We are a start-up that hires out reception robots to exhibitors at indoor trade fairs.
We need a small penguin-like robot on wheels that rolls up to visitors, talks and waves.

1. Volume: 50 a year. The first ten must be with exhibitors within four months.
2. Cost: at most EUR 7,000 each to build, and EUR 15,000 for all moulds and tools together.
3. Size: at most 750 mm tall, to go under our counters, and at most 15 kg. With its arms down it passes a 600 mm gap.
4. Power: three hours on a charge at a mean draw of 45 W. We own 24 V lithium-ion chargers with a 5.5 × 2.1 mm barrel plug.
5. Floors: carpet and hard floor, 10 mm trims and 1:12 ramps, where it must also stay parked with the power off. Pace at least 0.6 m/s.
6. It must not drive off the edge of a stage.
7. Touch: a level push of 20 N on the body, from any side, stops it. A bump at full speed breaks nothing.
8. People will lean on it: 400 N pressed down on its top must break nothing.
9. The arms must not crush a child's finger, and must give way to a hand.
10. Gestures: the head turns 35° each way and nods 10° each way. The arms rise to level in front and 50° out to the side.
11. Visitors see the face but cannot reach the moving head. Crews wipe it down daily.
12. A stop button cuts wheels and arms; releasing it restarts nothing.
13. Crews reach battery and fuses within ten minutes, with hand tools, while the robot stands.
14. The maker is a contract builder of small machines, with machining, sheet metal, welding, woodwork, plastics forming and several kinds of 3D printing. Its suppliers cover castings, mouldings, extrusions, gears, springs and electronics.

## Design

## What a fair hall asks of 15 kg

- **Ramp:** 147 N × sin 4.8° = 12.2 N, or 12.2 × 0.055 / 2 = 0.34 N m at each 110 mm wheel.
- **Bump:** ½ × 15 × 0.66² = 3.3 J.
- **Lean:** 400 N on the crown, which lies 56 mm ahead of the axle.
- **Trim:** a castor of radius 20 mm needs a push of 1.73 times its load to climb a 10 mm edge from rest.

## Choices that set the layout

| Question | Taken | Rejected, and why |
|---|---|---|
| Standing | Two driven wheels, a castor in front and a sprung one behind | Balancing on two wheels: it falls when the stop button cuts power. A front castor only: the mass lies about 14 mm ahead of the axle, so 147 × 0.014 = 2 N m, or 3.4 N at 600 mm height, tips it back |
| Feeling a touch | The whole skin floats | A contact strip at the rim: it misses a push on the chest |
| Large shells | Vacuum forming | Injection moulding: two moulds for halves about 600 mm tall would exceed the tooling money and the four months |
| Wheel support | Axle in its own two bearings | Wheel on the gearbox shaft: a lean puts about 145 N on a tyre, 46 mm outside the gearbox face, so 6.7 N m on small bearings |
| Head | Under a clear dome | Open head: the neck gap lets in fingers and dust |

## Wheels that stay down on a ramp

The gearmotors lie end to end on one axis, which leaves a track of 298 mm inside the shell. Each gives 1.0 N m rated at 115 rpm, three times what the ramp asks. That speed gives 0.66 m/s. A spring-applied brake holds 0.05 × 30 = 1.5 N m without power.

With two rigid castors, the foot of a ramp would lift the tyres. The rear castor therefore trails on a sprung arm with 16 mm of rise; the ramp's foot takes 170 / 12 = 14 mm.

Two floor sensors look about 185 mm ahead of the front castor. Stopping takes 0.66² / (2 × 1.5) + 0.66 × 0.04 = 0.17 m.

## A skin that is the bumper

Shells, skirt, backpack and dome rest on two rubber mounts 483 mm up. Springs centre the rim, and four Hall sensors read magnets on the skin. At the mounts, 0.5 mm of shear trips them: 2 × 5.5 × 0.5 = 5.5 N.

The rim can swing 12 mm lengthwise. After 5 mm, two rubber buffers meet the drive blocks and take 2 × 1.9 = 3.8 J over the last 7 mm.

Under a lean the skin sinks 1.5 mm, which takes 2 × 25 × 1.5 = 75 N. Two toes then stand on the shoulder deck. At 400 N each carries about 160 N on a 10 mm sole, or 2 MPa. The load goes on through four posts to the base plate.

## Arms that give way

| Axis | Needs | Has, rated |
|---|---|---|
| Shoulder pitch | about 0.5 N m: 0.23 kg at 0.17 m, 0.33 kg at 0.04 m | 0.82 N m |
| Shoulder lift | about 0.35 N m | 0.82 N m |
| Head pan | about 0.03 N m, to start 0.4 kg turning | 0.28 N m |
| Head nod | 0.04 N m, if 0.2 kg sits 20 mm off the axis | 0.3 N m |

The masses are estimates. The pitch shaft runs in two 10 × 19 × 5 bearings, so the servo carries little bending. The lift axis has a small bearing opposite the servo. Current limits let a hand push the arms back. Arm and servo box keep a designed 14 mm between them.

The pan servo stands 45 mm behind the neck and drives it through two equal gears. The neck shaft can then be hollow, and the head's leads rise through its 18 mm bore.

## Pieces for 50 robots

| Pieces | Material | Process and what it asks |
|---|---|---|
| Front and rear shell | ABS, 3 mm | Vacuum formed; draft away from the seam |
| Dome | PC, 2.4 mm | Vacuum formed; drafted skirt |
| Head, arms, collar, backpack, skirt, ribs, castor arm | PA12 | Nylon powder printing; no moulds, so bosses and lead ways cost little |
| Base plate, shoulder deck, motor plates | Aluminium 6061-T6 | Laser cut; locating holes machined |
| Electronics deck | Aluminium 5052-H32 | Laser cut and bent |
| Castor bracket, battery tray and strap | Steel DC01 | Laser cut, bent, zinc plated |
| Drive, shoulder and pivot blocks | Aluminium 6061-T6 | Milled |
| Wheel hubs, neck housing and shaft | Aluminium 6061-T6 | Turned |
| Axles, shoulder shafts | Stainless steel 303 | Turned; keyseats milled |
| Posts | Aluminium 6063-T6 | T-slot profile, sawn and tapped |
| Pan gears | Acetal | Turned and hobbed |

Bought: gearmotors, servos, castors, tyres, bearings, mounts, sensors, computer and a 24 V, 8 Ah pack.

## Leads, assembly and service

Boards sit on a deck 210 mm up. Combs on its flanges take the pull off the motor plugs and most sensor plugs, and grommets line the deck ports. The backpack's leads have a loop, so the rear shell can be drawn back before it is unplugged.

Drives and castors go on the base plate first, then battery, electronics deck, shoulder deck and neck. Front shell, arms, head and dome follow. The rear shell goes on last and comes off first, by three screws. One more frees the battery strap.

## Check against the brief

Four changes asked for below are not yet in the model that follows. All hold up its release: two guard people, one gets it over trims, one puts the fuses within reach.

- **Volume, first ten:** not shown; only the shells and dome need forming tools. Delivery times and build hours have to show ten in four months and 50 a year.
- **Cost:** not costed. Powder printing, forming and cut sheet serve it. Both limits, EUR 7,000 a robot and EUR 15,000 for the tools, stay open until all pieces and tools are priced.
- **Height:** met, 747 of 750 mm. **Gap:** met, 540 of 600 mm over the arms.
- **Mass:** estimated 13.7 of 15 kg; to be weighed with the parts asked for below, which add to it.
- **Running time:** met at a mean 45 W, 24 × 8 / 45 = 4.3 h against 3; the draw itself is to be measured. **Charger:** the socket matches; to be tested, as the pack's seven cells in series need a 29.4 V charger and the buyer has yet to state theirs.
- **Pace:** met, 0.66 m/s against 0.6. **Ramp and parking:** met by torque; carpet and crest are to be tested. At the crest the rear castor would need 14 mm of drop and has 6, so it hangs free and only the weight's 2 N m keeps the front castor down. The drop that the new rear castors need has to be worked out.
- **10 mm trim:** missed from rest. The front castor carries about 45 N and needs 78 N; the tyres grip with about 61 N. A run-up may carry it over. A 60 mm castor would need 50 N, and a pair that shares the load no more, so both front castors asked for below must be that size, with taller brackets and larger bays.
- **Stage edge:** missed at some corners, else to be tested. The two front spots lie 380 mm apart, so a stage corner pointing between them goes unseen. Each castor's track, front and rear, needs a floor sensor of its own, and in front it must look at least 185 mm ahead of the castors' new place; where the sensors sit is still open.
- **Touch:** estimated 15 N at worst; to be tested. **Bump:** 3.8 J against 3.3 J, square on; to be tested. A blow on one corner can meet a single buffer, good for 1.9 J; how much of the energy then turns the robot instead has to be worked out.
- **Lean:** to be tested, dome included.
- **Fingers, and giving way to a hand:** to be tested, also while the arms sink without power. The arms splay outward by 7°, which leaves about 15 mm where the roots of the robot's fingers pass the widest part of the shell. A splay of 5.5° would leave about 8 mm, and that can trap a child's finger.
- **Gestures:** met; head 40° and 15° each way against 35° and 10°, arms 100° forward and 60° out against 90° and 50°.
- **Face:** met, by the closed dome. **Wiping:** to be tested, with the crews' cleaner on dome, shells and paint, and round the grille's 2 mm holes and the fan vents.
- **Stop button:** two relays in series and a restart lock; to be tested.
- **Service:** four screws to the battery, three to the boards, on which the fuses have still to be placed within reach; time to be tested.

Trade-offs I accept: the arms sink when power is cut. About 10 N against the front at 600 mm rocks the robot back onto its castor stop. It reverses only at 0.1 m/s.

Not accepted: an oblique push of about 20 N at 600 mm can tip it, forward or back. Pairs of castors, set wide apart, must replace the single front and rear ones, the front pair further forward under a longer base plate and skin; where they withstand well over 20 N at any height without tipping, and keep the tyres down, has to be worked out.

design.py (build123d, millimetres) builds the pieces and their assembly, and ends with product, the parts list, where each made piece names the folder of its shop programs. Its other words: bodies: what moves as one, the first standing still; joins: how the copies of a body hold; joints: a tree, each at 0 in the pose drawn; stops: copies that meet at the end of a range; couples: gears, screws, belts and cables; rolls: how it runs on the floor; springs: their two ends; cables: drawn only; order: each copy with the way it comes from, and how far; show: about six seconds of the product at work; along: threaded on before the wire is fixed; bends: pressed aside as the other moves; yearly: how many are made in a year; spec: the ratings, loads, sizes and flows of such a product; drives: what moves each axis; tools: tool points with their payload. Part 1 of 4:

FILE: design.py
"""Penguin-like reception robot: two driven wheels, two arms with two axes each, and a head that pans and nods under a clear dome."""
import math
from bisect import bisect
from functools import cache
from itertools import accumulate

from build123d import *


# ---------------------------------------------------------------- pose
PITCH = 22
PAN = -24

# ---------------------------------------------------------------- body
SEAM_X, SEAM_GAP = 20, 0.6  # the halves part on an upright plane
SHELL_WALL, BOND = 3, 0.2  # wall and glue line
RIM_Z = 60
TRUNK = [  # z, back, front, half width, fullness of the front and of the back
    (-20, -180, 170, 164, 2.3, 2.15),
    (44, -198, 186, 178, 2.3, 2.15),
    (RIM_Z, -212, 193, 186, 2.3, 2.15),
    (100, -240, 205, 201, 2.3, 2.15),
    (150, -258, 207, 208, 2.3, 2.15),
    (210, -262, 202, 208, 2.3, 2.15),
    (270, -249, 191, 200, 2.3, 2.15),
    (340, -220, 177, 183, 2.3, 2.15),
    (410, -189, 162, 165, 2.3, 2.15),
    (490, -157, 145, 147, 2.3, 2.1),
    (545, -135, 124, 142, 2.3, 2.05),
    (600, -106, 106, 134, 2.3, 2),
    (670, -77, 88, 117, 2.3, 2),
    (730, -70, 82, 110, 2.3, 2),
]
TRUNK_END = 45  # the skin closes beyond both trim lines, as the forming tools do
CHEST_X, CHEST_Z, CHEST_TILT = 155, 445, 11.5
GRILLE_AF, GRILLE_T, GRILLE_SINK, GRILLE_R, GRILLE_HOLE, GRILLE_PITCH = 58, 1, 1.5, 3, 2, 6.5
SPEAKER_D, SPEAKER_HOLES, CHEST_DEPTH = 46, 42, 14
LENS_UP, LENS_D = 41, 7.4
MIC_DOWN, MIC_D, MIC_PORT, MODULE_HOLES = 32, 5, (26.5, 4), 18  # the microphone listens through the grille's lowest hole
PACK_X, PACK_Z, PACK_TILT = -190, 408, 23
PACK_H, PACK_PROUD, PACK_WALL = 128, 24, 2.5
PACK_W, PACK_WEB, PACK_WINDOW = 130, 5, (100, 100, 10)  # width, webs, and the window in the shell behind it
STOP_AT, STOP_WELL, STOP_CAP, STOP_TRAVEL = (-26, 0), (48, 9), (40, 18), 3  # the whole mushroom stands above the backpack's face, three times its stroke
FAN_AT, FAN_HOLES, FAN_STAND, FAN_DUCT = (25, -28), 32, 7, (38, 42)  # 40 mm fan
ROCKER_AT, JACK_AT = (-26, -37), (-26, 37)
RIB_Z, RIB_H, RIB_INSET = 66, 12, 10
STRIP_Z, STRIP_W, STRIP_T, STRIP_FOOT = (104, 430), 16, 5, (52, 25, 14)
NAPE_X, NAPE_Z, NAPE_TILT = -86, 648, 23  # the rear shell's upper screw
FLANK_AT, FLANK_LOOK = (4, 198, 92), (-0.06, 0.96, -0.28)  # its two lower screws

# ---------------------------------------------------------------- the whole skin, from skirt to dome, is the bumper: it floats on two rubber mounts
MOUNT_X, MOUNT_Y, MOUNT, MOUNT_PLATE, MOUNT_STUD = -10, 88, (15, 14.2), 1.5, 10  # 15 x 15, drawn as the skin's weight presses it
FOOT_W, FOOT_T, PEG_Y, PEG = 16, 14, 106, (12, 20)  # the collar seat's feet; each has a peg in a wide hole of the shoulder deck
FLOAT, BUMPER_TRAVEL, SIDE_TRAVEL = 2, 12, 4  # each way: at the mounts, and lengthwise and sideways at the rim
SINK, DOWN_STOP_X, DOWN_STOP_D = 1.5, 17, 12  # pressed down this far, the skin stands on the shoulder deck, by a stop this far ahead of each mount
BUMPER_Y, BUMPER_BLOCK, BUMPER_FLANGE, BUMPER_HOLES = 120, (36, 26, 29), (56, 3), (46, 19)
BUMPER_SPRING, SPRING_UP, SPIGOT_L = (16, 1.3, 36), 14, 6
SPIGOT_GRIP, SPIGOT_LAND = 0.4, 2.5  # a bumper block's spigot is this tight in the spring's end coil, over this length
BUFFER, BUFFER_STUD, BUFFER_Y, BUFFER_Z = (20, 20), (5, 8), 118, 69
RIB_LUG, STRUT_W, SPOKE_X, STOP_BEAM = (12, 22), 14, 96, (10, 6)
HALL_AT, HALL_H, HALL_GAP, MAGNET = 10, 10, 4.2, (6, 3)  # a Hall sensor's middle from its screw, its height, and the air over it
RIM_HALL_X, TOP_HALL_Y = 6, 69

# ---------------------------------------------------------------- helmet: radii, and heights from the collar's top face
COLLAR_X, COLLAR_Z, COLLAR_TILT = 41, 600, 36
COLLAR_R, COLLAR_H, COLLAR_WALL, COLLAR_SCREWS, COLLAR_GAP = 138, 18, 2.5, 6, 0.3
DOME_R, DOME_RISE, DOME_WALL, DOME_DRAFT = 127, 25, 2.4, 3
DOME_FOOT, COLLAR_LIP, COLLAR_RELIEF = (3, 4.4), DOME_R + 3, 1.5  # outer and inner fillet at the flange; the collar's lip is relieved over it
SEAT_R, SPIGOT_R, SPIGOT_H = (122.4, 135.2), 128, 26
GASKET_T, GASKET_FREE, COWL_FLANGE = 2, 3, 1.5
SEAT_TOP = -(COLLAR_WALL + DOME_WALL + GASKET_T + COWL_FLANGE)
COLLAR_SCREW_H, TONGUE_R, TONGUE_W, TONGUES = -13, 127.5, 24, (-1, 0, 1)  # the collar screws that also hold the front shell
LEGS, LEG_D, LEG_H = [(x, y) for x in (76, -32) for y in (-MOUNT_Y, MOUNT_Y)], 14, -20  # where the seat's struts meet its ring
COWL_R, COWL_H, COWL_EDGE, COWL_WALL, COWL_SKIRT = 122, 22, 28, 2, 13
BOWL_X, BOWL_Z, BOWL_R, BOWL_EDGE, BOWL_HOLE = 55, 565, 112, 48, 37
HOOD_SPAN, HOOD_R = 48, 142  # half the angle of the band over the nape
EAR_TURN, EAR_RISE, EAR_R, EAR_D, EAR_T = 44, 22, 143, 44, 5  # disc: from the back, above the dome's equator, from its centre
EAR = [  # height, sideways from and to, inner and outer radius, fullness, widest line
    (-26, -14, 34, 118, 146, 2.6, 135),
    (-4, -18, 33, 116, 147, 2.6, 134),
    (30, -24, 30, 110, 146, 2.6, 130),
    (54, -27, 28, 106, 141, 2.8, 125),
    (84, -27, 27, 98, 128, 2.8, 114),
]
EAR_POD = 62

# ---------------------------------------------------------------- head, from the nod axis
NECK_X, NOD_Z, HEAD_WALL = 50, 640, 2
HEAD = [(-68, -101, 101, -61, 63, 2.4, 0), (0, -102, 102, -62, 64, 2.4, 0), (56, -101, 101, -61, 63, 2.4, 0)]
HEAD_ENDS = dict(start=(58, "dome"), end=(50, "dome"))
EYE_AT, EYE_LOOK, EYE_SIZE, EYE_T = (53.6, 23, 12), (1, 0.11, 0.13), (30, 15), 3
HEAD_SCREWS, CARRIER_T = [(-55, 18), (55, 18), (0, 42)], 4
CAMERA_HOLES, CAMERA_DEPTH = 21, 14

# ---------------------------------------------------------------- bus servo, X series sizes
SERVO_W, SERVO_L, SERVO_H, SERVO_NOSE = 28.5, 46.5, 34, 11.25
HORN_D, HORN_H, HORN_PCD = 20.5, 2.5, 16
HORN_SEAT = (HORN_D + 0.04, 1.5)  # the recess that centres a shaft or gear on the horn
SERVO_SIDE = [(x, z) for x in (4, 28) for z in (-11, -23)]
SERVO_BACK = [(x, y) for x in (-8, 32) for y in (-11, 11)]
SERVO_PORT = (SERVO_L - SERVO_NOSE, 6, -17)

# ---------------------------------------------------------------- frame
PLATE_Z, PLATE_T, PLATE_X, PLATE_Y, PLATE_R = 30, 4, (-186, 162), 133, (100, 100)
PLATE_TAPER = (-26, 108)  # from this x it narrows to this half width, clear of the swinging skirt
PLATE_EDGE, BAY_CORNER = 0.4, 3  # the robot is lifted by its base plate: rim and peg holes are chamfered on both sides, and the corners of the castors' bays rounded
POST, POST_AT = 20, 75
TOP_Z, TOP_T, TOP_X, TOP_Y, TOP_R = 476, 3, (-95, 100), 122, 52
POST_L = TOP_Z - TOP_T - PLATE_Z
TOP_PORTS, TOP_PORT_D = [(-52, -52), (-52, 52), (-58, 0)], 16
DECK_Z, DECK_T, DECK_X, DECK_FLANGE, DECK_SCREW = 210, 2, (-166, 166), 26, 15
DECK_Y, DECK_WASHER = POST_AT - POST / 2, (4.3, 12, 3)
COMB, COMB_SCREWS, COMB_LEAD = (112, 8, 12), 100, 5
BATTERY_X = 25  # ahead of the axle, so that its weight keeps the front castor down
TRAY_Z, TRAY_T, TRAY_X, TRAY_Y, TRAY_FOOT, TRAY_SCREW, TRAY_LIP = 80, 1.5, 61, 60, 80, (72, 45), (40, 14)
BATTERY, PAD_T = (80, 124, 75), 2
STRAP_W, STRAP_FOOT, STRAP_SCREW, STRAP_STUD, STRAP_SLOT = 30, 60, 52, (5, 1.7), 5.4
STRAP_Z = TRAY_Z + BATTERY[2] + PAD_T + TRAY_T

# ---------------------------------------------------------------- wheels and castors
TYRE_D, TYRE_W, HUB_D, HUB_Y, HUB_W, HUB_WEB, HUB_RIM = 110, 22, 76, 136, 24, 9, 4
SPOKES, SPOKE_W, WINDOW_R, WINDOW_CORNER = 5, 8, (13, 32), 3.5
MOTOR_Y, MOTOR_D, MOTOR_L, MOTOR_PCD, MOTOR_PILOT, MOTOR_PLATE_T = 103, 36, 100, 28, 22, 4
BLOCK_Y = MOTOR_Y + MOTOR_PLATE_T
BLOCK_H, BLOCK_W, BLOCK_L, NOSE_D, NOSE_L = TYRE_D - 2 * PLATE_Z, 58, 26, 42, 39
CHAMBER_D, CHAMBER_L, BLOCK_SEAT = 35, 16, 18
BLOCK_FEET = [(y, z) for y in (-23, 23) for z in (6.5, 19.5)]
PLATE_SCREWS = [(x, y) for x in (-18, 18) for y in (-15, 15)]
PLATE_DOWELS, DOWEL = [(10, -18.5), (10, 18.5)], (3, 8)
DOWEL_FIT, MOTOR_FIT = DOWEL[0] + 0.02, MOTOR_PILOT + 0.04  # reamed to slide on by hand
DOWEL_SLOT = 1  # the first dowel of each pair enters a slot, this much longer than wide, that points at the second
COVER_PCD, COVER_T, SPACER_L = 34, 1.5, 5
AXLE_Y, AXLE_HEAD, AXLE_L, GRUB_AT, KEY_AT, KEY = 108, (18, 16), 51.5, 8, 47, (3, 8)
FRONT_X, REAR_X, CASTOR_D, CASTOR_ARCH = 140, -156, 40, (60, 44)  # the front castor shows through an arch in the bumper
CASTOR_H, CASTOR_TRAIL, CASTOR_HOLES, CASTOR_WELL = 52, 14, 32, 72
BRACKET_W, BRACKET_T, BRACKET_LEG, BRACKET_FOOT, BRACKET_SCREW = 44, 2, 43, 63, (12, 55)
PIVOT_X, PIVOT_Y, PIVOT_Z, PIVOT_D, PIVOT_EYE, PIVOT_PLAY = -67, 44, 37, 6, (12, 12), 0.25  # the rear castor trails on an arm
PIVOT_BLOCK, PIVOT_FEET = (22, 12, 14), 13
RAIL_Z, RAIL_Y, RAIL_WEB, BRIDGE_T = (40, 48), 62, 5, 10
GUIDE_Y, GUIDE_D, GUIDE_HEAD, GUIDE_SLOT, CAP_SLEEVE, CASTOR_SPRING = 53, 8, 14, (-3.4, 0.8, 8.8), 12, (16, 1.2, 42)
CASTOR_RANGE = (-3.3, 9)  # 6 of drop and 16 of rise; the foot of a 1:12 ramp takes 14 of it, and a 10 mm sill under the front castor 13.5
GUIDE_L = RAIL_Z[1] + CASTOR_SPRING[2] - PLATE_Z

# ---------------------------------------------------------------- skirt, bumper and their sensors
SKIRT = [(23, -143, 143, -208, 183, (3.1, 2.85), SEAM_X), (59, -176, 176, -220, 189, (2.3, 2.15), SEAM_X)]  # z, sides, back, front, fullness, widest line
SKIRT_WALL, WHEEL_GAP = 3, 74
SKIRT_TAIL = (-100, 4.5)  # from this x its lower edge rises at this angle, and clears the floor by 11 with the rear castor at its stop
SKIRT_LIP, WINDOW_Z = 9, (27, 53)  # the lip stiffens the upper edge; the sensors' windows
SKIRT_BOSSES, SKIRT_BOSS_Z = {1: [(82, 154), (173, 58)], -1: [(-82, 149), (-192, 56)]}, 54  # under the front and the rear rib
RANGERS = {"front": (135, 75, 10), "front flank": (84, 109, 70), "rear flank": (-84, 109, 110), "rear": (-150, 75, 170)}  # screw and heading on each side; 60 degrees each, all round
CLIFFS = {"front": (110, 96, 25), "rear": (-112, 96, 150)}  # their spots lie 185 ahead of the front castor and 160 behind the rear one, outside the tyres' tracks
SENSOR_PEG, RANGE_EYE, RANGE_FIELD, CLIFF_EYE, CLIFF_DIP = 7, (16, 8), 30, (20, 20), 14  # from the screw: out and up; angles
SENSOR_SOCKET, HALL_SOCKET = (4, 10), (4, 6)  # in the back of the case

# ---------------------------------------------------------------- shoulder and arm: x down the arm, y forward, z outward from the robot's middle
SHOULDER_X, SHOULDER_Z = 38, TOP_Z + SERVO_W / 2
PITCH_SERVO, PILLOW_Z, PILLOW, PILLOW_LIP = 73.5, 98, (SERVO_W, 40, 25), 2
PILLOW_FEET, CAP_SCREWS, CAP_T = [(y, z) for y in (-15, 15) for z in (6, 19)], [(8, -15), (8, 15)], 6
SHAFT_FLANGE, SHAFT_COLLAR = (25, 3), 12
PITCH_RANGE, LIFT_RANGE = (-20, 100), (0, 60)
DOG_R, DOG_H, DOG_HALF, OVERRUN = (22, 30.5), 12, 10, 5  # a dog in the boss meets one on the shoulder cap, this far past each end of the pitch
LEAD_R, LEAD_WAY = 27.5, (12, 6)  # the lift servo's lead; its way passes the plug, 9.5 x 3.8
BOSS_D, BOSS_Z, BOSS_EDGE, BOSS_WALL, BOSS_EYE, SHOULDER_HOLE = 74, (131, 177), 11, 2.5, 13, 81
FELT_BORE, FELT_T, FELT_LAP = 62, 2.5, 0.5  # the rim of the boss laps the felt ring by this much
ARM_HUB_Z, ARM_HUB, ARM_HUB_PCD = 162, (32, 13), 22  # its outer face
SHAFT_Z = PITCH_SERVO + HORN_H
SHAFT_L = ARM_HUB_Z - 0.5 - SHAFT_Z
SHAFT_KEY = SHAFT_L - 0.5 - KEY[1] / 2
LIFT_X, LIFT_Y, LIFT_Z = 16, 41, 194  # axis, and the servo's face
BOX_X, BOX_Y, BOX_WALL, LID_T, LID_EDGE = (1, 69), (38, 78), 2.75, 3, 1.2
LEAD_Z, LEAD_HEADING, LEAD_GROOVE, LUG_Y = 171.5, 76, (45, 5, 3.6), (10, 16)  # the lead's groove under the servo: its y, width and depth
CRANK_T, CRANK_TIP, CRANK_RELIEF = 10, (52, 48, 9), (11, 10)  # from this x the crank's inner face slopes away from the body at this angle
FINGER_GAP = 14  # the least room that is left where the arm closes on its link, and the link on the body
ROOT_R, SPAR_X, SPINE_W = 14, 112, 6  # the root's barrel, its spar and the rib beyond it
ARM_Z, ARM_SPLAY, ARM_WALL = 213, 7, 2  # the splay keeps the roots of the paw's fingers more than FINGER_GAP from the widest part of the body
ARM = [  # along, back and front edge, inner and outer face, fullness, parting
    (-2, 3, 58, -15, 18, 2.4, 0),
    (40, 4, 61, -17, 19, 2.4, 0),
    (75, 3, 64, -20, 22, 2.4, 0),
    (115, -1, 72, -20, 27, 2.3, 0),
    (160, -5, 80, -18, 31, 2.2, 0),
    (205, -6, 86, -14, 33, 2.2, 0),
    (250, -4, 88, -10, 32, 2.2, 0),
    (304, 1, 83, -9, 29, 2.2, 0),
]
ARM_ENDS = dict(start=(22, "dome"), end=(30, "dome"))
FACET_X, FACET_Z, FACET_TILT = 200, 33, 13.5
ARM_SCREWS = [(98, 34), (155, 38), (212, 41)]
PAW_AT, PAW_D, PAW_SEAT, PAW_T, PAW_HOLES = (258, 46), 60, -11, 8, 24
PAW_BOSS = 3
FINGERS, FINGER_D = [(-46, 56), (-13, 74), (13, 74), (46, 56)], 12  # heading and reach from the palm's middle
KNUCKLE_SEAM, KNUCKLE_PIN = (1.2, 1), (3, 1.5)  # width and depth

# ---------------------------------------------------------------- neck
MODULE, TEETH, GEAR_W, BACKLASH = 1, 45, 8, 0.15
PAN_SERVO_X = NECK_X - MODULE * TEETH
GEAR_Z = TOP_Z + SERVO_H + HORN_H
HOUSING_D, HOUSING_H, HOUSING_LIP, HOUSING_FLANGE, HOUSING_PCD = 44, 32, (33, 2), (62, 7), 53
NECK_D, NECK_BORE, NECK_COLLAR, NECK_TAIL, NECK_TOP, NECK_FLAT = 25, 18, 28.5, 4, 590, (1.5, 566)
NECK_GROOVE, NECK_RING, RING_GAP = (23.9, 1.3), (28.3, 1.2), 3  # DIN 471 grooves
GEAR_HUB, GEAR_KEY = (36, 11), (3, 16)
YOKE_D, YOKE_SOCKET, YOKE_SCREW_Z = 31, 21, 573.5

# ---------------------------------------------------------------- boards: middle, size, holes and plugs
BOARD_T, STANDOFF_L = 1.6, 10
BOARD_Z = DECK_Z - DECK_T + STANDOFF_L
POWER_X, POWER_SIZE, POWER_HOLES = -116, (96, 110), (86, 100)
POWER_PLUGS = {"battery": (-27, -47), "charge": (4, -48), "switch": (-41, -12), "stop": (-42, 14), "fan": (-42, 28), "converter": (41, -28),
               "motors": (41, -8), "logic": (42, 16), "computer": (22, 48), "amplifier": (4, 49)}
DRIVE_X, DRIVE_SIZE, DRIVE_HOLES = 0, (110, 110), (100, 100)
DRIVE_PLUGS = {"motors": (-48, -8), "logic": (-49, 16), "servos": (48, -28), "right arm": (49, -11), "head": (49, 2), "left arm": (49, 15), "computer": (50, 28), "inertial": (-49, 34),
               "chest range": (10, -41.5),
               **{f"{side} {name}": (x, s * y) for side, s in (("right", -1), ("left", 1)) for y, row in (
                   (49, {"rear range": -40, "rear floor": -29, "brake": -20.5, "motor": -12, "encoder": 3, "rim bumper": 16, "front floor": 27, "front range": 38}),
                   (41.5, {"rear flank range": -37, "top bumper": 21.5, "front flank range": 33})) for name, x in row.items()}}
COMB_NOTCHES = {name.removeprefix("left "): x + 2.5 * ("rear flank" in name) for name, (x, y) in DRIVE_PLUGS.items() if y > 40 and "top" not in name}
COMPUTER_AT, COMPUTER_HOLES = (96, -10), (49, 58)  # Raspberry Pi hole pattern
AMP_AT, AMP_HOLES, IMU_HOLES = (147, 0), (22, 40), 20
CONVERTER_X, CONVERTER_SIZE, CONVERTER_HOLES = 108, (58, 74, 30), 86
DECK_PORTS, DECK_PORT_D = [(62, -49), (62, 49)], 12

# ---------------------------------------------------------------- frames
UP, DOWN = (Align.CENTER, Align.CENTER, Align.MIN), (Align.CENTER, Align.CENTER, Align.MAX)
PITCHES = {2: 0.4, 2.5: 0.45, 3: 0.5, 4: 0.7, 5: 0.8}
KEY_DEPTH = 1.8  # DIN 6885, in the shaft
IDLER_SEAT, IDLER_LIP = 9.03, 1  # reamed for a bonded 684 bearing
BEARINGS = {"684": (4, 9, 4), "6800": (10, 19, 5), "6000": (10, 26, 8), "6805": (25, 37, 7)}


def spot(point, z=(0, 0, 1), x=None):
    """A place: its origin, the way its z points, and the way its x points."""
    return Location(Plane(origin=point, z_dir=z, x_dir=x))


def pair(*places):
    """These places on the robot's right, then their counterparts on its left."""
    flip = lambda v: (v.X, -v.Y, v.Z)
    return [*places, *(spot(flip(p.origin), flip(p.z_dir), flip(p.x_dir)) for p in map(Plane, places))]


def grid(dx, dy):
    return [(x * dx / 2, y * dy / 2) for x in (-1, 1) for y in (-1, 1)]


def mirrored(points):
    return [(x, s * y) for s in (-1, 1) for x, y in points]


def polar(d, count, start=0):
    return [(d / 2 * math.cos(a), d / 2 * math.sin(a)) for a in (math.radians(start + k * 360 / count) for k in range(count))]


FLIP = Rot(180, 0, 0)
STANDING = Plane((0, 0, 0), x_dir=(0, 0, 1), z_dir=(1, 0, 0))
COLLAR = Pos(COLLAR_X, 0, COLLAR_Z) * Rot(0, COLLAR_TILT, 0)
CHEST = Pos(CHEST_X, 0, CHEST_Z) * Rot(0, -CHEST_TILT, 0) * spot((0, 0, 0), (1, 0, 0), (0, 1, 0))
PACK = Pos(PACK_X, 0, PACK_Z) * Rot(0, PACK_TILT, 0) * spot((0, 0, 0), (-1, 0, 0), (0, -1, 0))
NAPE = Pos(NAPE_X, 0, NAPE_Z) * Rot(0, NAPE_TILT, 0) * spot((0, 0, 0), (-1, 0, 0), (0, 0, 1))
FLANKS = pair(spot((FLANK_AT[0], -FLANK_AT[1], FLANK_AT[2]), (FLANK_LOOK[0], -FLANK_LOOK[1], FLANK_LOOK[2]), (FLANK_LOOK[1], FLANK_LOOK[0], 0)))
PIVOT = spot((PIVOT_X, -PIVOT_Y, PIVOT_Z), (0, -1, 0), (0, 0, 1))
MOUNT_Z, FOOT_Z = TOP_Z + MOUNT[1] / 2, TOP_Z + MOUNT[1]
SWING = math.degrees(math.atan2(BUMPER_TRAVEL, MOUNT_Z - BUFFER_Z))
WHEEL = spot((0, 0, TYRE_D / 2), (0, -1, 0), (0, 0, 1))
SHOULDER = spot((SHOULDER_X, 0, SHOULDER_Z), (0, -1, 0), (0, 0, 1))
LIMB = SHOULDER * Rot(0, 0, 180 + PITCH)
LIFT = spot((LIFT_X, LIFT_Y, LIFT_Z), (0, -1, 0), (1, 0, 0))
FLIPPER = Pos(0, 0, ARM_Z) * Rot(0, -ARM_SPLAY, 0)
NECK = Pos(NECK_X, 0, 0) * Rot(0, 0, PAN)
SKULL = NECK * Pos(0, 0, NOD_Z)
NOD = spot((0, SERVO_H / 2, 0), (0, 1, 0), (0, 0, -1))
EYES = [Location(Plane(origin=(EYE_AT[0], s * EYE_AT[1], EYE_AT[2]), z_dir=(EYE_LOOK[0], s * EYE_LOOK[1], EYE_LOOK[2]), x_dir=(-EYE_LOOK[2], 0, EYE_LOOK[0]))) for s in (-1, 1)]
EARS = [Rot(0, 0, 180 + s * EAR_TURN) * Pos(0, 0, DOME_RISE) * Rot(0, 90 - EAR_RISE, 0) * Pos(0, 0, EAR_R) for s in (1, -1)]
COLLAR_SPOTS = [Rot(0, 0, k * 360 / COLLAR_SCREWS) * spot((0, 0, COLLAR_SCREW_H), (1, 0, 0), (0, 0, 1)) for k in range(COLLAR_SCREWS)]


# ================================================================ features and sculpted bodies
def bore(d, depth):
    Cylinder(d / 2, depth, align=DOWN, mode=Mode.SUBTRACT)


def tapped(d, depth):
    """A blind thread, drilled three pitches deeper."""
    bore(d, depth)
    bore(d - PITCHES[d], depth + 3 * PITCHES[d])


def countersunk(depth):
    """A hole for an ISO 10642 M3 screw."""
    bore(3.4, depth)
    Cone(1.5, 3.36, 1.86, align=DOWN, mode=Mode.SUBTRACT)


def block(x, y, z, mode=Mode.ADD):
    """A box between two x, two y and two z."""
    with Locations((sum(x) / 2, sum(y) / 2, sum(z) / 2)):
        Box(abs(x[1] - x[0]), abs(y[1] - y[0]), abs(z[1] - z[0]), mode=mode)


def outline(points, plane=Plane.XZ):
    """A closed sketch through the points; a third number rounds that corner."""
    with BuildSketch(plane) as sketch:
        with BuildLine():
            Polyline(*[p[:2] for p in points], close=True)
        make_face()
        for x, y, r in (p for p in points if len(p) == 3):
            fillet(sketch.vertices().sort_by_distance((x, y, 0))[0], r)
    return sketch.sketch


def turned(points):
    """A piece turned from its half section, given as radius and height."""
    with BuildPart() as piece:
        revolve(outline(points), Axis.Z)
    return piece.part


def sleeve(inside, outside, length):
    with BuildPart() as piece:
        with BuildSketch():
            Circle(outside / 2)
            Circle(inside / 2, mode=Mode.SUBTRACT)
        extrude(amount=length)
    return piece.part


def folded(line, t, plane):
    """The section of bent sheet along its middle line, with an inside radius of one thickness."""
    with BuildSketch(plane) as sketch:
        with BuildLine():
            FilletPolyline(*line, radius=1.5 * t)
        trace(line_width=t)
    return sketch.sketch


def sector(radii, heights, middle, half):
    """A part of a ring about Z, so many degrees to each side of middle."""
    revolve(outline([(radii[0], heights[0]), (radii[1], heights[0]), (radii[1], heights[1]), (radii[0], heights[1])]).rotate(Axis.Z, middle - half), Axis.Z, 2 * half)


def left_of(piece):
    with BuildPart() as left:
        add(piece.mirror(Plane.XZ))
    return left.part


def section(x, y0, y1, z0, z1, n, mid, slope, side):
    """The outline across X at x: y0 to y1 wide at height mid, z0 to z1 high. n: 2 an ellipse, 3 full, 6 nearly square; (above, below) if they differ. Both halves lean in from mid by slope, the draft."""
    y, half, edges = (y0 + y1) / 2, (y1 - y0) / 2, []
    for high, power in zip((z1 - mid, z0 - mid), n if isinstance(n, tuple) else (n, n)):
        if abs(high) < 1e-6:
            edges.append(Edge.make_line((x, y1, mid), (x, y0, mid)))
            continue
        lean = min(slope * abs(high), 0.6 * half)
        turns = [k * math.pi / 400 for k in range(401)]
        rise = [abs(math.sin(t)) ** (2 / power) if 0 < k < 400 else 0 for k, t in enumerate(turns)]
        fine = [Vector(x, y + (half - lean * r) * math.copysign(abs(math.cos(t)) ** (2 / power), math.cos(t)), mid + high * r) for t, r in zip(turns, rise)]
        run = [0, *accumulate((b - a).length for a, b in zip(fine, fine[1:]))]
        spots = [(bisect(run, s := run[-1] * k / 12) - 1, s) for k in range(1, 12)]
        points = [fine[0], *(fine[i] + (fine[i + 1] - fine[i]) * ((s - run[i]) / (run[i + 1] - run[i])) for i, s in spots), fine[-1]]
        ways = [Vector(0, -lean, way * high).normalized() * (run[-1] / 12) for way in (1, -1)]
        edges.append(Edge.make_spline(points, ways, parameters=list(range(13)), scale=False))
    return Wire([edges[side < 0], Edge.make_line((x, y0, mid), (x, y1, mid))] if side else edges)


def rounded(s, depth, how):
    """Rows that close the end s over depth: a "dome", a barrel about "y" or "z" (which narrows at its tip, for draft), or "flat" with an edge of that radius."""
    x, y0, y1, z0, z1, n, mid = s
    y, out = (y0 + y1) / 2, []
    for f in (0.12, 0.2, 0.3, 0.4, 0.5, 0.6, 0.7, 0.8, 0.87, 0.93, 0.97, 0.99, 1):
        fy, fz = {"dome": (f, f), "y": (1, f), "z": (f, 1 - (1 - f) ** 4 * 1.3), "flat": (1, 1)}[how]
        edge = abs(depth) * (1 - f) * (how == "flat")
        out.append((x + depth * (1 - math.sqrt(1 - f * f)), y + (y0 - y) * fy + edge, y + (y1 - y) * fy - edge, mid + (z0 - mid) * fz + edge, mid + (z1 - mid) * fz - edge, n, mid))
    return out


def even(rows):
    """Rows at even steps, on curves that pass through the given ones and never overshoot them: a loft through uneven sections bulges."""
    flat = [(*r[:5], *(r[5] if isinstance(r[5], tuple) else (r[5], r[5])), r[6]) for r in rows]
    steps = [math.hypot(b[0] - a[0], max(abs(v - u) for u, v in zip(a[1:5], b[1:5]))) for a, b in zip(flat, flat[1:])]
    rates = [[(v - u) / h for u, v in zip(a, b)] for a, b, h in zip(flat, flat[1:], steps)]
    slopes = [rates[0], *([2 * p * q / (p + q) if p * q > 0 else 0 for p, q in zip(a, b)] for a, b in zip(rates, rates[1:])), rates[-1]]
    out, count = [], min(max(round(sum(steps) / 15), 20), 40)
    for i in range(count):
        s, k = i * sum(steps) / (count - 1), 0
        while k < len(steps) - 1 and s > steps[k]:
            s, k = s - steps[k], k + 1
        t, h = s / steps[k], steps[k]
        r = [(1 + 2 * t) * (1 - t) ** 2 * a + t * (1 - t) ** 2 * h * p + t * t * (3 - 2 * t) * b + t * t * (t - 1) * h * q for a, b, p, q in zip(flat[k], flat[k + 1], slopes[k], slopes[k + 1])]
        out.append((*r[:5], (r[5], r[6]), r[7]))
    return out


def laid(rows, wall, start, end, past):
    rows = [(*r[:5], r[5] if len(r) > 5 else 2.5, r[6] if len(r) > 6 else (r[3] + r[4]) / 2) for r in rows]
    if wall:
        slope = lambda k, i: (rows[min(k + 1, len(rows) - 1)][i] - rows[max(k - 1, 0)][i]) / (rows[min(k + 1, len(rows) - 1)][0] - rows[max(k - 1, 0)][0])
        rows = [(r[0], *(r[i] + wall * math.hypot(1, slope(k, i)) * (1 if i % 2 else -1) for i in range(1, 5)), *r[5:]) for k, r in enumerate(rows)]
    for way, how in ((1, start), (-1, end)):
        first, rest = (rows[0], rows[1:]) if way > 0 else (rows[-1], rows[-2::-1])
        first = (first[0] + way * (wall if how else -past * bool(wall)), *first[1:])
        rows = ((rounded(first, way * max(how[0] - wall, 1), how[1]) if how else [first]) + rest)[::way]
    return even(rows)


def body(rows, wall=0.0, start=None, end=None, side=0, past=1.0, draft=1.5, at=Plane.XY):
    """A smooth solid along X through rows (x, y0, y1, z0, z1, n, mid); n and mid may be left off; mid = z0 (a flat bottom) is for solid bodies with square or dome ends only.
    start, end: (depth, "dome", "y", "z" or "flat") closes that end inside the first or last x, round or with an edge radius, and the next row lies further in than depth; None cuts it square and leaves it open.
    With wall: the room inside, which runs past an open end. side: 1 or -1 gives only what lies above or below mid; a room then reaches 1 past it, so that a half shell is the one less the other. at: where X, Y and Z lie."""
    rows = [(*r[:6], r[6] - side * bool(wall)) for r in laid(rows, wall, start, end, past)]
    near = [(rows[max(k - 1, 0)], rows[min(k + 1, len(rows) - 1)]) for k in range(len(rows))]
    steep = [min(math.hypot(1, max(abs(b[1] - a[1]), abs(b[2] - a[2])) / (b[0] - a[0])), 4) for a, b in near]
    return Solid.make_loft([at * section(*r, math.tan(math.radians(draft)) * s, side) for r, s in zip(rows, steep)])


TRUNK_ROWS = [(z, -w, w, back, front, (nf, nb), SEAM_X) for z, back, front, w, nf, nb in TRUNK]
TRUNK_ENDS = dict(start=(TRUNK_END, "dome"), end=(TRUNK_END, "dome"))


@cache
def trunk(wall=0.0, side=0):
    return body(TRUNK_ROWS, wall, side=side, at=STANDING, **TRUNK_ENDS)


@cache
def skull(wall=0.0):
    return body(HEAD, wall, draft=0, **HEAD_ENDS)


@cache
def flipper(wall=0.0):
    """The arm's skin with the flat facet on the back of the paw."""
    with BuildPart() as skin:
        add(body(ARM, wall, draft=0, **ARM_ENDS))
        split(bisect_by=Plane(Pos(FACET_X, 0, FACET_Z) * Rot(0, FACET_TILT, 0) * Pos(0, 0, -wall)), keep=Keep.BOTTOM)
    return skin.part.moved(FLIPPER)


def level(row, inset):
    """The outline of an upright body at one of its rows, drawn in by inset."""
    z, y0, y1, back, front, n, mid = row
    return STANDING * section(z, y0 + inset, y1 - inset, back + inset, front - inset, n, mid, 0.026, 0)


# ================================================================ body shells
def shell(side):
    """Half of the body, trimmed at the rim, the seam and the collar, with its share of the shoulder holes."""
    with BuildPart() as half:
        add(trunk(0, side))
        add(trunk(SHELL_WALL, side), mode=Mode.SUBTRACT)
        split(bisect_by=Plane.YZ.offset(SEAM_X + side * SEAM_GAP / 2), keep=Keep.TOP if side > 0 else Keep.BOTTOM)
        split(bisect_by=Plane.XY.offset(RIM_Z), keep=Keep.TOP)
        split(bisect_by=Plane(COLLAR).offset(-COLLAR_H - COLLAR_GAP), keep=Keep.BOTTOM)
        with Locations(SHOULDER):
            Cylinder(SHOULDER_HOLE / 2, 400, mode=Mode.SUBTRACT)
    return half.part


def hexagon(across, z):
    with BuildSketch(Plane.XY.offset(z)) as sketch:
        RegularPolygon(across / 2, 6, major_radius=False, rotation=90)
        fillet(sketch.vertices(), GRILLE_R + (across - GRILLE_AF) / 2)
    return sketch.sketch


def make_front_shell():
    with BuildPart() as front:
        add(shell(1))
        extrude(hexagon(GRILLE_AF + 0.6, -GRILLE_SINK).moved(CHEST), 5, mode=Mode.SUBTRACT)
        with Locations(CHEST * Pos(0, 0, 3)):
            bore(SPEAKER_D, 12)
            with Locations((0, LENS_UP)):
                bore(LENS_D, 12)
            with Locations((0, -MIC_PORT[0])):
                bore(MIC_PORT[1], 12)
    return front.part


def make_rear_shell():
    with BuildPart() as rear:
        add(shell(-1))
        with BuildSketch(Plane(PACK).offset(5)):
            RectangleRounded(*PACK_WINDOW)
        extrude(amount=-25, mode=Mode.SUBTRACT)
        with Locations(NAPE, *FLANKS):
            countersunk(2 * SHELL_WALL)
            Cylinder(3.36, 1, align=UP, mode=Mode.SUBTRACT)
    return rear.part


def make_chest_grille():
    with BuildPart() as grille:
        with BuildSketch():
            add(hexagon(GRILLE_AF, 0))
            with Locations([tuple(Vector(0, GRILLE_PITCH) * i + Vector(0, GRILLE_PITCH).rotate(Axis.Z, 60) * j)
                            for i in range(-4, 5) for j in range(-4, 5) if abs(i + j) <= 4]):
                Circle(GRILLE_HOLE / 2, mode=Mode.SUBTRACT)
        extrude(amount=GRILLE_T)
    return grille.part


BLOCK_TOP = PLATE_Z + BLOCK_H
SPRING_Z, HALL_Z = BLOCK_TOP + SPRING_UP, BLOCK_TOP + BUMPER_BLOCK[2]
RIB_LUG_X, RIM_MAGNET_Z = BUMPER_BLOCK[0] / 2 + BUMPER_SPRING[2], HALL_Z + HALL_H + HALL_GAP
SPRING_BORE = BUMPER_SPRING[0] - 2 * BUMPER_SPRING[1]


def spoke(x, y, half, z):
    """A block from round a skirt boss out through the wall, sideways or lengthwise."""
    out = lambda v: (v - math.copysign(half, v), math.copysign(260, v))
    block(*(((x - half, x + half), out(y)) if abs(y) > abs(x) else (out(x), (y - half, y + half))), z)


def rib(side):
    """Bonded inside the rim in a fixture that holds it by its screw holes. It stiffens the edge and carries the black apron. On each side a strut takes a blow from the shell
    straight to a lug, which bears on a spring and carries a rubber buffer."""
    high, bosses, (thick, wide) = (RIB_Z, RIB_Z + RIB_H), mirrored(SKIRT_BOSSES[side]), RIB_LUG
    back, beam = RIB_LUG_X + thick, HALL_Z - STOP_BEAM[1]
    stop = BUMPER_BLOCK[0] / 2 + (MOUNT_Z - beam) * math.sin(math.radians(SWING))
    across = lambda s, y, width: (s * y - width / 2, s * y + width / 2)
    with BuildPart() as arc:
        block((side * WHEEL_GAP, side * 260), (-220, 220), high)
        extrude(Face(level((RIB_Z, *TRUNK_ROWS[2][1:]), RIB_INSET)), RIB_H, dir=(0, 0, 1), mode=Mode.SUBTRACT)
        for x, y in bosses:
            spoke(x, y, 7, high)
        for s in (-1, 1):
            block((side * WHEEL_GAP, side * SPOKE_X), (s * BUFFER_Y, s * 200), high)
            block((side * back, side * SPOKE_X), (s * (POST_AT + POST / 2 + SIDE_TRAVEL), s * BUFFER_Y), high)
            block((side * back, side * 260), across(s, BUFFER_Y, STRUT_W), high)
        add(trunk(SHELL_WALL + BOND), mode=Mode.INTERSECT)
        for s in (-1, 1):
            block((side * RIB_LUG_X, side * back), across(s, BUFFER_Y, wide), (BUFFER_Z - wide / 2, HALL_Z))
            extrude(outline([(side * back, high[1]), (side * SPOKE_X, high[1]), (side * back, HALL_Z)], Plane.XZ.offset(-s * BUFFER_Y)), STRUT_W / 2, both=True)
            block((side * stop, side * RIB_LUG_X), across(s, BUMPER_Y, STOP_BEAM[0]), (beam, HALL_Z))  # meets the bumper block when the buffer is squeezed by 7
            with Locations(spot((side * RIB_LUG_X, s * BUMPER_Y, SPRING_Z), (-side, 0, 0))):
                Cone(SPRING_BORE / 2 - 0.2, SPRING_BORE / 2 - 3, SPIGOT_L, align=UP)
            with Locations(spot((side * RIB_LUG_X, s * BUFFER_Y, BUFFER_Z), (-side, 0, 0))):
                bore(BUFFER_STUD[0] + 1, BUFFER_STUD[1] + 1.5)
        with Locations([(x, y, RIB_Z + RIB_H) for x, y in bosses]):
            bore(3.3, RIB_H)
            bore(6.6, RIB_H / 2)
    return arc.part


def magnet_pocket():
    bore(MAGNET[0] + BOND, MAGNET[1])


def make_front_rib():
    """Each lug has a finger that holds a magnet over the Hall sensor on the bumper block."""
    back, tip, top = RIB_LUG_X + RIB_LUG[0], RIM_HALL_X - MAGNET[0], RIM_MAGNET_Z + STOP_BEAM[1]
    finger = [(RIB_LUG_X, HALL_Z), (back, HALL_Z), (back, top, 8), (tip, top), (tip, RIM_MAGNET_Z), (RIB_LUG_X, RIM_MAGNET_Z, 4)]
    with BuildPart() as arc:
        add(rib(1))
        for y in (-BUMPER_Y, BUMPER_Y):
            extrude(outline(finger, Plane.XZ.offset(-y)), STOP_BEAM[0] / 2, both=True)
            with Locations(Pos(RIM_HALL_X, y, RIM_MAGNET_Z) * FLIP):
                magnet_pocket()
    return arc.part


def make_rear_rib():
    return rib(-1)


def make_seam_strip():
    """Bonded behind the front shell's edge."""
    (wide, high, thick), home = STRIP_FOOT, Pos(-SEAM_X, 0, 0)
    room = trunk(SHELL_WALL + BOND).moved(home)
    with BuildPart() as foot:
        block((-wide / 2, 0), (FLANK_AT[1] - thick, 220), (STRIP_Z[0] + 2 - high, STRIP_Z[0] + 2))
        add(room, mode=Mode.INTERSECT)
        add(room.mirror(Plane.YZ), mode=Mode.INTERSECT)
        with Locations(home * FLANKS[1]):
            bore(4, 2 * thick)
        mirror(about=Plane.YZ)
    edge = [(r[2], r[0]) for r in laid(TRUNK_ROWS, SHELL_WALL + 2 * BOND, *TRUNK_ENDS.values(), 0)]
    with BuildPart() as strip:
        with BuildSketch(Plane.YZ):
            with BuildLine():
                line = [p for p in edge if 40 < p[1] < 500]
                outer, inner = Spline(*line), Spline(*[(y - STRIP_T, z) for y, z in line])
                Line(outer @ 0, inner @ 0)
                Line(outer @ 1, inner @ 1)
            make_face()
        extrude(amount=STRIP_W / 2, both=True)
        block((-20, 20), (0, 300), STRIP_Z, Mode.INTERSECT)
        add(foot.part)
    return strip.part


def tongues():
    """A band under the front shell's top edge, with three tongues that the collar's screws pin to the seat."""
    under, turns = -COLLAR_H - COLLAR_GAP, [Rot(0, 0, k * 360 / COLLAR_SCREWS) for k in TONGUES]
    with BuildPart() as arc:
        sector((116, 160), (under - 20, under), 0, 360 / COLLAR_SCREWS + 7)
    with BuildPart() as band:
        add(arc.part.moved(COLLAR))
        add(trunk(SHELL_WALL + BOND, 1), mode=Mode.INTERSECT)
        with Locations(COLLAR * Pos(0, 0, -SPIGOT_H - 1)):
            Cylinder(SPIGOT_R + 0.4, 20, align=UP, mode=Mode.SUBTRACT)
        with Locations([COLLAR * turn for turn in turns]):
            block((TONGUE_R, TONGUE_R + 2), (-TONGUE_W / 2, TONGUE_W / 2), (-SPIGOT_H - 1, SEAT_TOP - 0.3))
        with BuildSketch(Plane(COLLAR).offset(under + 0.4)):
            with Locations([turn * Pos(TONGUE_R + 5, 0) for turn in turns]):
                Rectangle(10, TONGUE_W)
            Circle(SEAT_R[1], mode=Mode.INTERSECT)
        extrude(amount=SEAT_TOP - 0.7 - under)
        with Locations([COLLAR * COLLAR_SPOTS[k] * Pos(0, 0, COLLAR_R) for k in TONGUES]):
            bore(3.4, 12)
    return band.part

def make_chest_frame():
    """Carries speaker, range sensor and microphone behind the chest. While it is bonded, two pins through their ports locate it on the shell."""
    with BuildPart() as frame:
        with BuildSketch(Plane(CHEST).offset(-CHEST_DEPTH)):
            RectangleRounded(62, 62, 6)
            with Locations((0, LENS_UP - 5), (0, 4 - MIC_DOWN)):
                RectangleRounded(32, 22, 3)
        extrude(amount=CHEST_DEPTH)
        add(trunk(SHELL_WALL + BOND, 1), mode=Mode.INTERSECT)
        add(tongues())
        with Locations(CHEST):
            bore(SPEAKER_D, CHEST_DEPTH)
            with Locations((0, LENS_UP)):
                bore(LENS_D, 30)
            with Locations((0, -MIC_DOWN)):
                bore(MIC_D, CHEST_DEPTH)
            block((-MIC_PORT[1] / 2, MIC_PORT[1] / 2), (-MIC_DOWN, MIC_PORT[1] / 2 - MIC_PORT[0]), (-6, 0), Mode.SUBTRACT)
        with Locations(CHEST * Pos(0, 0, -CHEST_DEPTH)):
            block((-16, 16), (LENS_UP - 8, LENS_UP + 6), (-20, 0), Mode.SUBTRACT)
            with Locations([Pos(x, y) * FLIP for x, y in grid(SPEAKER_HOLES, SPEAKER_HOLES)]):
                bore(2.3, 8.5)
            with Locations([Pos(s * MODULE_HOLES / 2, y) * FLIP for s in (-1, 1) for y in (LENS_UP, -MIC_DOWN)]):
                bore(1.7, 6)
    return frame.part


def make_backpack():
    def hump(wall):
        with BuildPart() as solid:
            with BuildSketch(Plane.XY.offset(PACK_PROUD - wall)):
                RectangleRounded(PACK_W - 2 * wall, PACK_H - 2 * wall, 26 - wall)
            extrude(amount=-60)
            fillet(solid.edges().group_by(Axis.Z)[-1], 14 - wall)
        return solid.part

    inside = PACK_PROUD - PACK_WALL
    webs = [Rot(0, 0, 90 * k) * Pos(PACK_WINDOW[k % 2] / 2, 0) for k in range(4)]  # their toes locate it in the shell's window
    with BuildPart() as pack:
        add(hump(0))
        add(hump(PACK_WALL), mode=Mode.SUBTRACT)
        with Locations(webs):
            block((-8, 13.5), (-PACK_WEB / 2, PACK_WEB / 2), (-30, inside - 10))
            block((-8, 0), (-PACK_WEB / 2, PACK_WEB / 2), (-30, inside + 1))
        add(trunk(-BOND, -1).moved(PACK.inverse()), mode=Mode.SUBTRACT)
        with Locations(webs):
            block((-8, -0.3), (-PACK_WEB / 2, PACK_WEB / 2), (-12, inside))
        with Locations((*STOP_AT, PACK_PROUD)):  # the mushroom sinks into a well, with a 16 mm panel hole
            with Locations((0, 0, -1)):
                Cylinder(STOP_WELL[0] / 2 + PACK_WALL, STOP_WELL[1] + PACK_WALL - 1, align=DOWN)
            bore(*STOP_WELL)
            bore(16.3, STOP_WELL[1] + PACK_WALL)
        with Locations((*FAN_AT, inside - FAN_STAND)):  # duct from the fan to the vents
            add(sleeve(*FAN_DUCT, FAN_STAND))
        with Locations([(FAN_AT[0] + x, FAN_AT[1] + y, inside) for x, y in grid(FAN_HOLES, FAN_HOLES)]):
            Cylinder(3.6, FAN_STAND, align=DOWN)
            bore(2.3, FAN_STAND)
        with BuildSketch(Plane.XY.offset(PACK_PROUD)):  # vents, main switch and charge socket
            for k in range(-3, 4):
                with Locations((FAN_AT[0], FAN_AT[1] + 5 * k)):
                    SlotOverall((35, 35, 29, 18)[abs(k)], 2.6)
            with Locations(ROCKER_AT):
                Rectangle(19.3, 13)
            with Locations(JACK_AT):
                Circle(4.15)
        extrude(amount=-PACK_WALL, mode=Mode.SUBTRACT)
    return pack.part


# ================================================================ helmet
def dome_line(inset):
    """Where the dome's straight skirt leaves the sphere, and a function for its radius at a height."""
    a, r = math.radians(DOME_DRAFT), DOME_R - inset
    x, z = r * math.cos(a), DOME_RISE + r * math.sin(a)
    return (x, z), lambda h: x + (z - h) * math.tan(a)


def bubble(inset, foot):
    """The dome as a solid, inset from its outer face, down to height foot."""
    joint, radius = dome_line(inset)
    with BuildPart() as solid:
        with BuildSketch(Plane.XZ):
            with BuildLine():
                top = (0, DOME_RISE + DOME_R - inset)
                Polyline(top, (0, foot), (radius(foot), foot), joint)
                RadiusArc(top, joint, DOME_R - inset)
            make_face()
        revolve(axis=Axis.Z)
    return solid.part


def foot_edge(piece, inset, z):
    """The circle where the dome's wall meets the level z."""
    return min(piece.edges().filter_by(GeomType.CIRCLE).filter_by_position(Axis.Z, z - 0.01, z + 0.01), key=lambda edge: abs(edge.radius - dome_line(inset)[1](z)))


def make_dome():
    foot = -COLLAR_WALL - DOME_WALL
    with BuildPart() as room:
        add(bubble(DOME_WALL, foot))
        with Locations((0, 0, foot)):
            Cylinder(COLLAR_R, 1, align=DOWN)
        fillet(foot_edge(room, DOME_WALL, foot), DOME_FOOT[1])
    with BuildPart() as dome:
        add(bubble(0, foot))
        with Locations((0, 0, foot)):
            Cylinder(SEAT_R[1] - 0.2, DOME_WALL, align=UP)
        fillet(foot_edge(dome, 0, -COLLAR_WALL), DOME_FOOT[0])
        add(room.part, mode=Mode.SUBTRACT)
    return dome.part


def make_collar():
    lip, bore_r = COLLAR_LIP, COLLAR_R - COLLAR_WALL
    with BuildPart() as collar:
        revolve(outline([(lip, 0), (COLLAR_R, 0, 2), (COLLAR_R, -COLLAR_H, 1), (bore_r + 0.6, -COLLAR_H), (bore_r, 0.6 - COLLAR_H), (bore_r, -COLLAR_WALL), (lip + COLLAR_RELIEF, -COLLAR_WALL), (lip, COLLAR_RELIEF - COLLAR_WALL)]), Axis.Z)
        with Locations([p * Pos(0, 0, COLLAR_R) for p in COLLAR_SPOTS]):
            countersunk(4)
    return collar.part


def make_dome_gasket():
    """Foam, drawn free: the dome's flange squeezes it by a third."""
    return sleeve(2 * DOME_R + 2, 2 * SEAT_R[1] - 0.4, GASKET_FREE)


def seat_foot():
    """Stands on the left rubber mount, with a magnet over the Hall sensor, and the peg that ends the skin's float."""
    with BuildPart() as foot:
        with BuildSketch():
            SlotCenterPoint((0, (TOP_HALL_Y + MOUNT_Y) / 2), (0, TOP_HALL_Y), MAGNET[0] + 4)
            SlotCenterPoint((0, (PEG_Y + MOUNT_Y) / 2), (0, PEG_Y), FOOT_W)
        extrude(amount=FOOT_T)
        with Locations((0, PEG_Y)):
            add(turned([(0, 0), (PEG[0] / 2, 0), (PEG[0] / 2, 1 - PEG[1]), (PEG[0] / 2 - 1, -PEG[1]), (0, -PEG[1])]))
        with Locations(Pos(0, TOP_HALL_Y) * FLIP):
            magnet_pocket()
    return foot.part


def down_stop():
    """A toe ahead of a foot, in the plane of its struts. Under a lean on the skin it lands on the shoulder deck, before the shell meets an arm or a magnet its Hall sensor."""
    r, sole = DOWN_STOP_D / 2, SINK - MOUNT[1]
    with BuildPart() as toe:
        with BuildSketch():
            SlotCenterPoint((DOWN_STOP_X / 2, 0), (DOWN_STOP_X, 0), FOOT_W)
        extrude(amount=FOOT_T)
        with Locations((DOWN_STOP_X, 0)):
            add(turned([(0, 0), (r, 0), (r, sole, 1), (0, sole)]))
    return toe.part


def make_collar_seat():
    """The sloping ring that carries cowl, dome, collar and both shells. Four struts run down to its two feet, each with a down stop."""
    inner, outer, under = *SEAT_R, 0.3 - COLLAR_H
    with BuildPart() as lug:
        with Locations(NAPE):
            block((-7, 12), (-10, 10), (-13, 0))
        add(trunk(SHELL_WALL + 0.05, -1), mode=Mode.INTERSECT)
        with Locations(NAPE):
            bore(4, 13)
    with BuildPart() as seat:
        tilt, deck = math.radians(COLLAR_TILT), COLLAR.inverse() * Pos(MOUNT_X, 0, FOOT_Z)
        tops = [Vector((x - COLLAR_X - LEG_H * math.sin(tilt)) / math.cos(tilt), y, LEG_H) for x, y in LEGS]
        for top in tops:
            root = (deck * Pos(0, top.Y, FOOT_T / 2)).position
            with Locations(spot(root, top - root)):
                Cylinder(LEG_D / 2, (top - root).length + 4, align=UP)
        split(bisect_by=Plane.XY.offset(-COWL_SKIRT - 1), keep=Keep.BOTTOM)
        for top in tops:
            with Locations(Rot(0, 0, math.degrees(math.atan2(top.Y, top.X)))):
                block((math.hypot(top.X, top.Y) - 2, inner + 2), (-9, 9), (-SPIGOT_H, -COWL_SKIRT - 1))
        with Locations([deck * Pos(0, y) for y in (-MOUNT_Y, MOUNT_Y)]):
            add(down_stop())
        with Locations(deck, deck * Rot(0, 0, 180)):
            add(seat_foot())
            with Locations(Pos(0, MOUNT_Y) * FLIP):
                bore(5, MOUNT_STUD + 1)
        revolve(outline([(inner, SEAT_TOP), (outer - 0.6, SEAT_TOP), (outer, SEAT_TOP - 0.6), (outer, under), (SPIGOT_R, under), (SPIGOT_R, 1 - SPIGOT_H), (SPIGOT_R - 1, -SPIGOT_H), (inner, -SPIGOT_H)]), Axis.Z)
        add(lug.part.moved(COLLAR.inverse()))
        for k in TONGUES:  # the side notches run on forward, so that the seat comes straight down over their tongues
            with Locations(Rot(0, 0, k * 360 / COLLAR_SCREWS)):
                block((TONGUE_R - 0.2, COLLAR_R), (-TONGUE_W / 2 - 0.4 - 12 * (k > 0), TONGUE_W / 2 + 0.4 + 12 * (k < 0)), (-SPIGOT_H, 0), Mode.SUBTRACT)
        with Locations([p * Pos(0, 0, COLLAR_R) for p in COLLAR_SPOTS]):
            bore(4, 20)
        with Locations([(0, s * (inner + 2), SEAT_TOP) for s in (-1, 1)]):
            Box(8.6, 5, 3.5, align=DOWN, mode=Mode.SUBTRACT)
    return seat.part


def make_neck_cowl():
    def cap(wall):
        return turned([(0, -90), (COWL_R - wall, -90), (COWL_R - wall, COWL_H - wall, COWL_EDGE - wall), (0, COWL_H - wall)])

    def bowl(wall):
        return turned([(0, -wall), (BOWL_R + wall, -wall, BOWL_EDGE + wall), (BOWL_R + wall, 160), (0, 160)]).moved(COLLAR.inverse() * Pos(BOWL_X, 0, BOWL_Z))

    with BuildPart() as room:
        add(cap(COWL_WALL))
        with Locations((0, 0, -COWL_SKIRT)):
            Cylinder(COLLAR_R, 100, align=DOWN)
        add(bowl(COWL_WALL), mode=Mode.SUBTRACT)
    with BuildPart() as cowl:
        add(cap(0))
        with Locations((0, 0, SEAT_TOP)):
            Cylinder(SEAT_R[1] - 0.2, COWL_FLANGE, align=UP)
        with Locations([(0, s * (COWL_R + 1), SEAT_TOP) for s in (-1, 1)]):  # keys
            Box(8, 4, 3, align=DOWN)
        with Locations([p * Pos(0, 0, COLLAR_R) for p in COLLAR_SPOTS]):  # room for the collar screws' tips
            bore(4.6, 20)
        add(room.part, mode=Mode.SUBTRACT)
        add(bowl(0), mode=Mode.SUBTRACT)
        with Locations(COLLAR.inverse() * Pos(NECK_X, 0, BOWL_Z)):
            Cylinder(BOWL_HOLE / 2, 20, mode=Mode.SUBTRACT)
    return cowl.part


def make_ear_hood():
    """A band over the nape, from which the two ear stalks rise along the dome."""
    stalk = body(EAR, start=(9, "dome"), end=(12, "dome"), draft=0, at=STANDING).rotate(Axis.Z, 180 + EAR_TURN)
    with BuildPart() as hood:
        revolve(outline([(DOME_R - 4, -COLLAR_H), (HOOD_R, -COLLAR_H, 3), (HOOD_R, 4, 30), (DOME_R + 1.6, 38), (DOME_R - 4, 38)]).rotate(Axis.Z, 180 - HOOD_SPAN + 8), Axis.Z, 2 * HOOD_SPAN - 16)
        add([stalk, stalk.mirror(Plane.XZ)])
        split(bisect_by=Plane.XY.offset(-COLLAR_H), keep=Keep.TOP)
        with Locations(EARS):
            add(turned([(0, -24), (EAR_POD / 2, -24), (EAR_POD / 2, 0, 7.5), (0, 0)]))
            with Locations((0, 0, 10)):
                bore(EAR_D + 0.4, 10 + EAR_T / 2)
        add(bubble(-0.8, -10), mode=Mode.SUBTRACT)
        with Locations((0, 0, BOND)):
            Cylinder(COLLAR_R + BOND, 60, align=DOWN, mode=Mode.SUBTRACT)
        with Locations(COLLAR_SPOTS[COLLAR_SCREWS // 2] * Pos(0, 0, HOOD_R + 1)):
            bore(7.4, 8)
    return hood.part


def make_ear_disc():
    with BuildPart() as disc:
        with BuildSketch(Plane.XZ):
            with BuildLine():
                Polyline((0, EAR_T + 1), (0, 0), (EAR_D / 2, 0), (EAR_D / 2, EAR_T / 2))
                TangentArc((0, EAR_T + 1), (EAR_D / 2, EAR_T / 2), tangent=(1, 0))
            make_face()
        revolve(axis=Axis.Z)
    return disc.part


# ================================================================ head
def head_half(side):
    """Face or back of the head, with three bosses that clamp the carrier."""
    with BuildPart() as half:
        add(skull())
        add(skull(HEAD_WALL), mode=Mode.SUBTRACT)
        with BuildPart(mode=Mode.PRIVATE) as bosses:
            with Locations([spot((side * CARRIER_T / 2, y, z), (side, 0, 0)) for y, z in HEAD_SCREWS]):
                Cylinder(4 if side > 0 else 5.5, 80, align=UP)
            if side > 0:
                with Locations(EYES):
                    with Locations((0, 0, -EYE_T - 2)):
                        Box(EYE_SIZE[0] + 6, EYE_SIZE[1] + 6, 8, align=UP)
                with Locations([EYES[1] * Pos(x, y, -CAMERA_DEPTH) for x, y in grid(CAMERA_HOLES, CAMERA_HOLES)]):
                    Cylinder(2.8, CAMERA_DEPTH, align=UP)
            add(skull(HEAD_WALL / 2), mode=Mode.INTERSECT)
        add(bosses.part)
        split(bisect_by=Plane.YZ.offset(side * 0.1), keep=Keep.TOP if side > 0 else Keep.BOTTOM)
    return half.part


def neck_slot():
    with BuildSketch(Plane.XY.offset(-45)) as slot:
        SlotCenterToCenter(36, YOKE_D + 11)
    return slot.sketch


def make_face_shell():
    _, y0, y1, z0, z1, n, mid = HEAD[1]
    ring = lambda x, inset: Face(section(x, y0 + inset, y1 - inset, z0 + inset, z1 - inset, n, mid, 0, 0))
    with BuildPart() as face:
        add(head_half(1))
        extrude(ring(0.1, 1), 4, dir=(1, 0, 0))  # lip that the back of the head laps over
        extrude(ring(-3, HEAD_WALL + 0.5), 4, dir=(1, 0, 0))
        extrude(ring(-3, 4), 8, dir=(1, 0, 0), mode=Mode.SUBTRACT)
        with Locations([spot((CARRIER_T / 2, y, z), (1, 0, 0)) for y, z in HEAD_SCREWS]):
            Cylinder(4, 8, align=UP)
            with Locations(FLIP):
                bore(2.3, 11)
        extrude(neck_slot(), -30, mode=Mode.SUBTRACT)
        for eye in EYES:
            with BuildSketch(Plane(eye).offset(-EYE_T)):
                Ellipse(EYE_SIZE[0] / 2 + BOND, EYE_SIZE[1] / 2 + BOND)
            extrude(amount=8, mode=Mode.SUBTRACT)
        with Locations(EYES[1]):  # the camera looks through the left eye
            bore(8.6, CAMERA_DEPTH)
            with Locations([Pos(x, y, -CAMERA_DEPTH) * FLIP for x, y in grid(CAMERA_HOLES, CAMERA_HOLES)]):
                bore(1.7, 6.5)
    return face.part


def make_head_back():
    with BuildPart() as back:
        add(head_half(-1))
        extrude(neck_slot(), -30, mode=Mode.SUBTRACT)
        with Locations([spot((0, y, z), (1, 0, 0)) for y, z in HEAD_SCREWS]):
            bore(3.3, 10)
            with Locations((0, 0, -CARRIER_T / 2 - 3)):
                bore(7, 80)
    return back.part


def make_eye():
    with BuildPart() as eye:
        with BuildSketch():
            Ellipse(EYE_SIZE[0] / 2, EYE_SIZE[1] / 2)
        extrude(amount=EYE_T)
    return eye.part


IDLER_Y = -SERVO_H / 2 - 7  # end of the yoke's pivot boss
IDLER_CHEEK = (IDLER_Y - 6.5, 5.5)


def idler_seat(thickness):
    bore(IDLER_SEAT, thickness - IDLER_LIP)
    bore(IDLER_SEAT - 1.4, thickness)


def make_head_carrier():
    """Straddles the nod servo: one cheek on its horn, the other on the idler bearing."""
    horn = SERVO_H / 2 + HORN_H
    with BuildPart() as carrier:
        extrude(outline([(-62, 11, 4), (IDLER_Y - 1, 11), (IDLER_Y - 1, 22), (horn, 22), (horn, 11), (62, 11, 4), (62, 25, 4), (7, 49, 4), (-7, 49, 4), (-62, 25, 4)], Plane.YZ), CARRIER_T / 2, both=True)
        for y, t in ((horn, 3), IDLER_CHEEK):
            extrude(outline([(-12, -12, 11), (12, -12, 11), (12, 26), (-12, 26)], Plane.XZ.offset(-y)), -t)
        block((-12, 12), (IDLER_Y - 1, horn), (22, 26))
        with Locations([spot((CARRIER_T, y, z), (1, 0, 0)) for y, z in HEAD_SCREWS]):
            bore(3.3, 2 * CARRIER_T)
        with Locations([NOD * Pos(x, y, HORN_H + 3) for x, y in polar(HORN_PCD, 4, 45)]):
            bore(2.3, 3)
        with Locations(spot((0, IDLER_CHEEK[0], 0), (0, -1, 0))):
            idler_seat(IDLER_CHEEK[1])
    return carrier.part
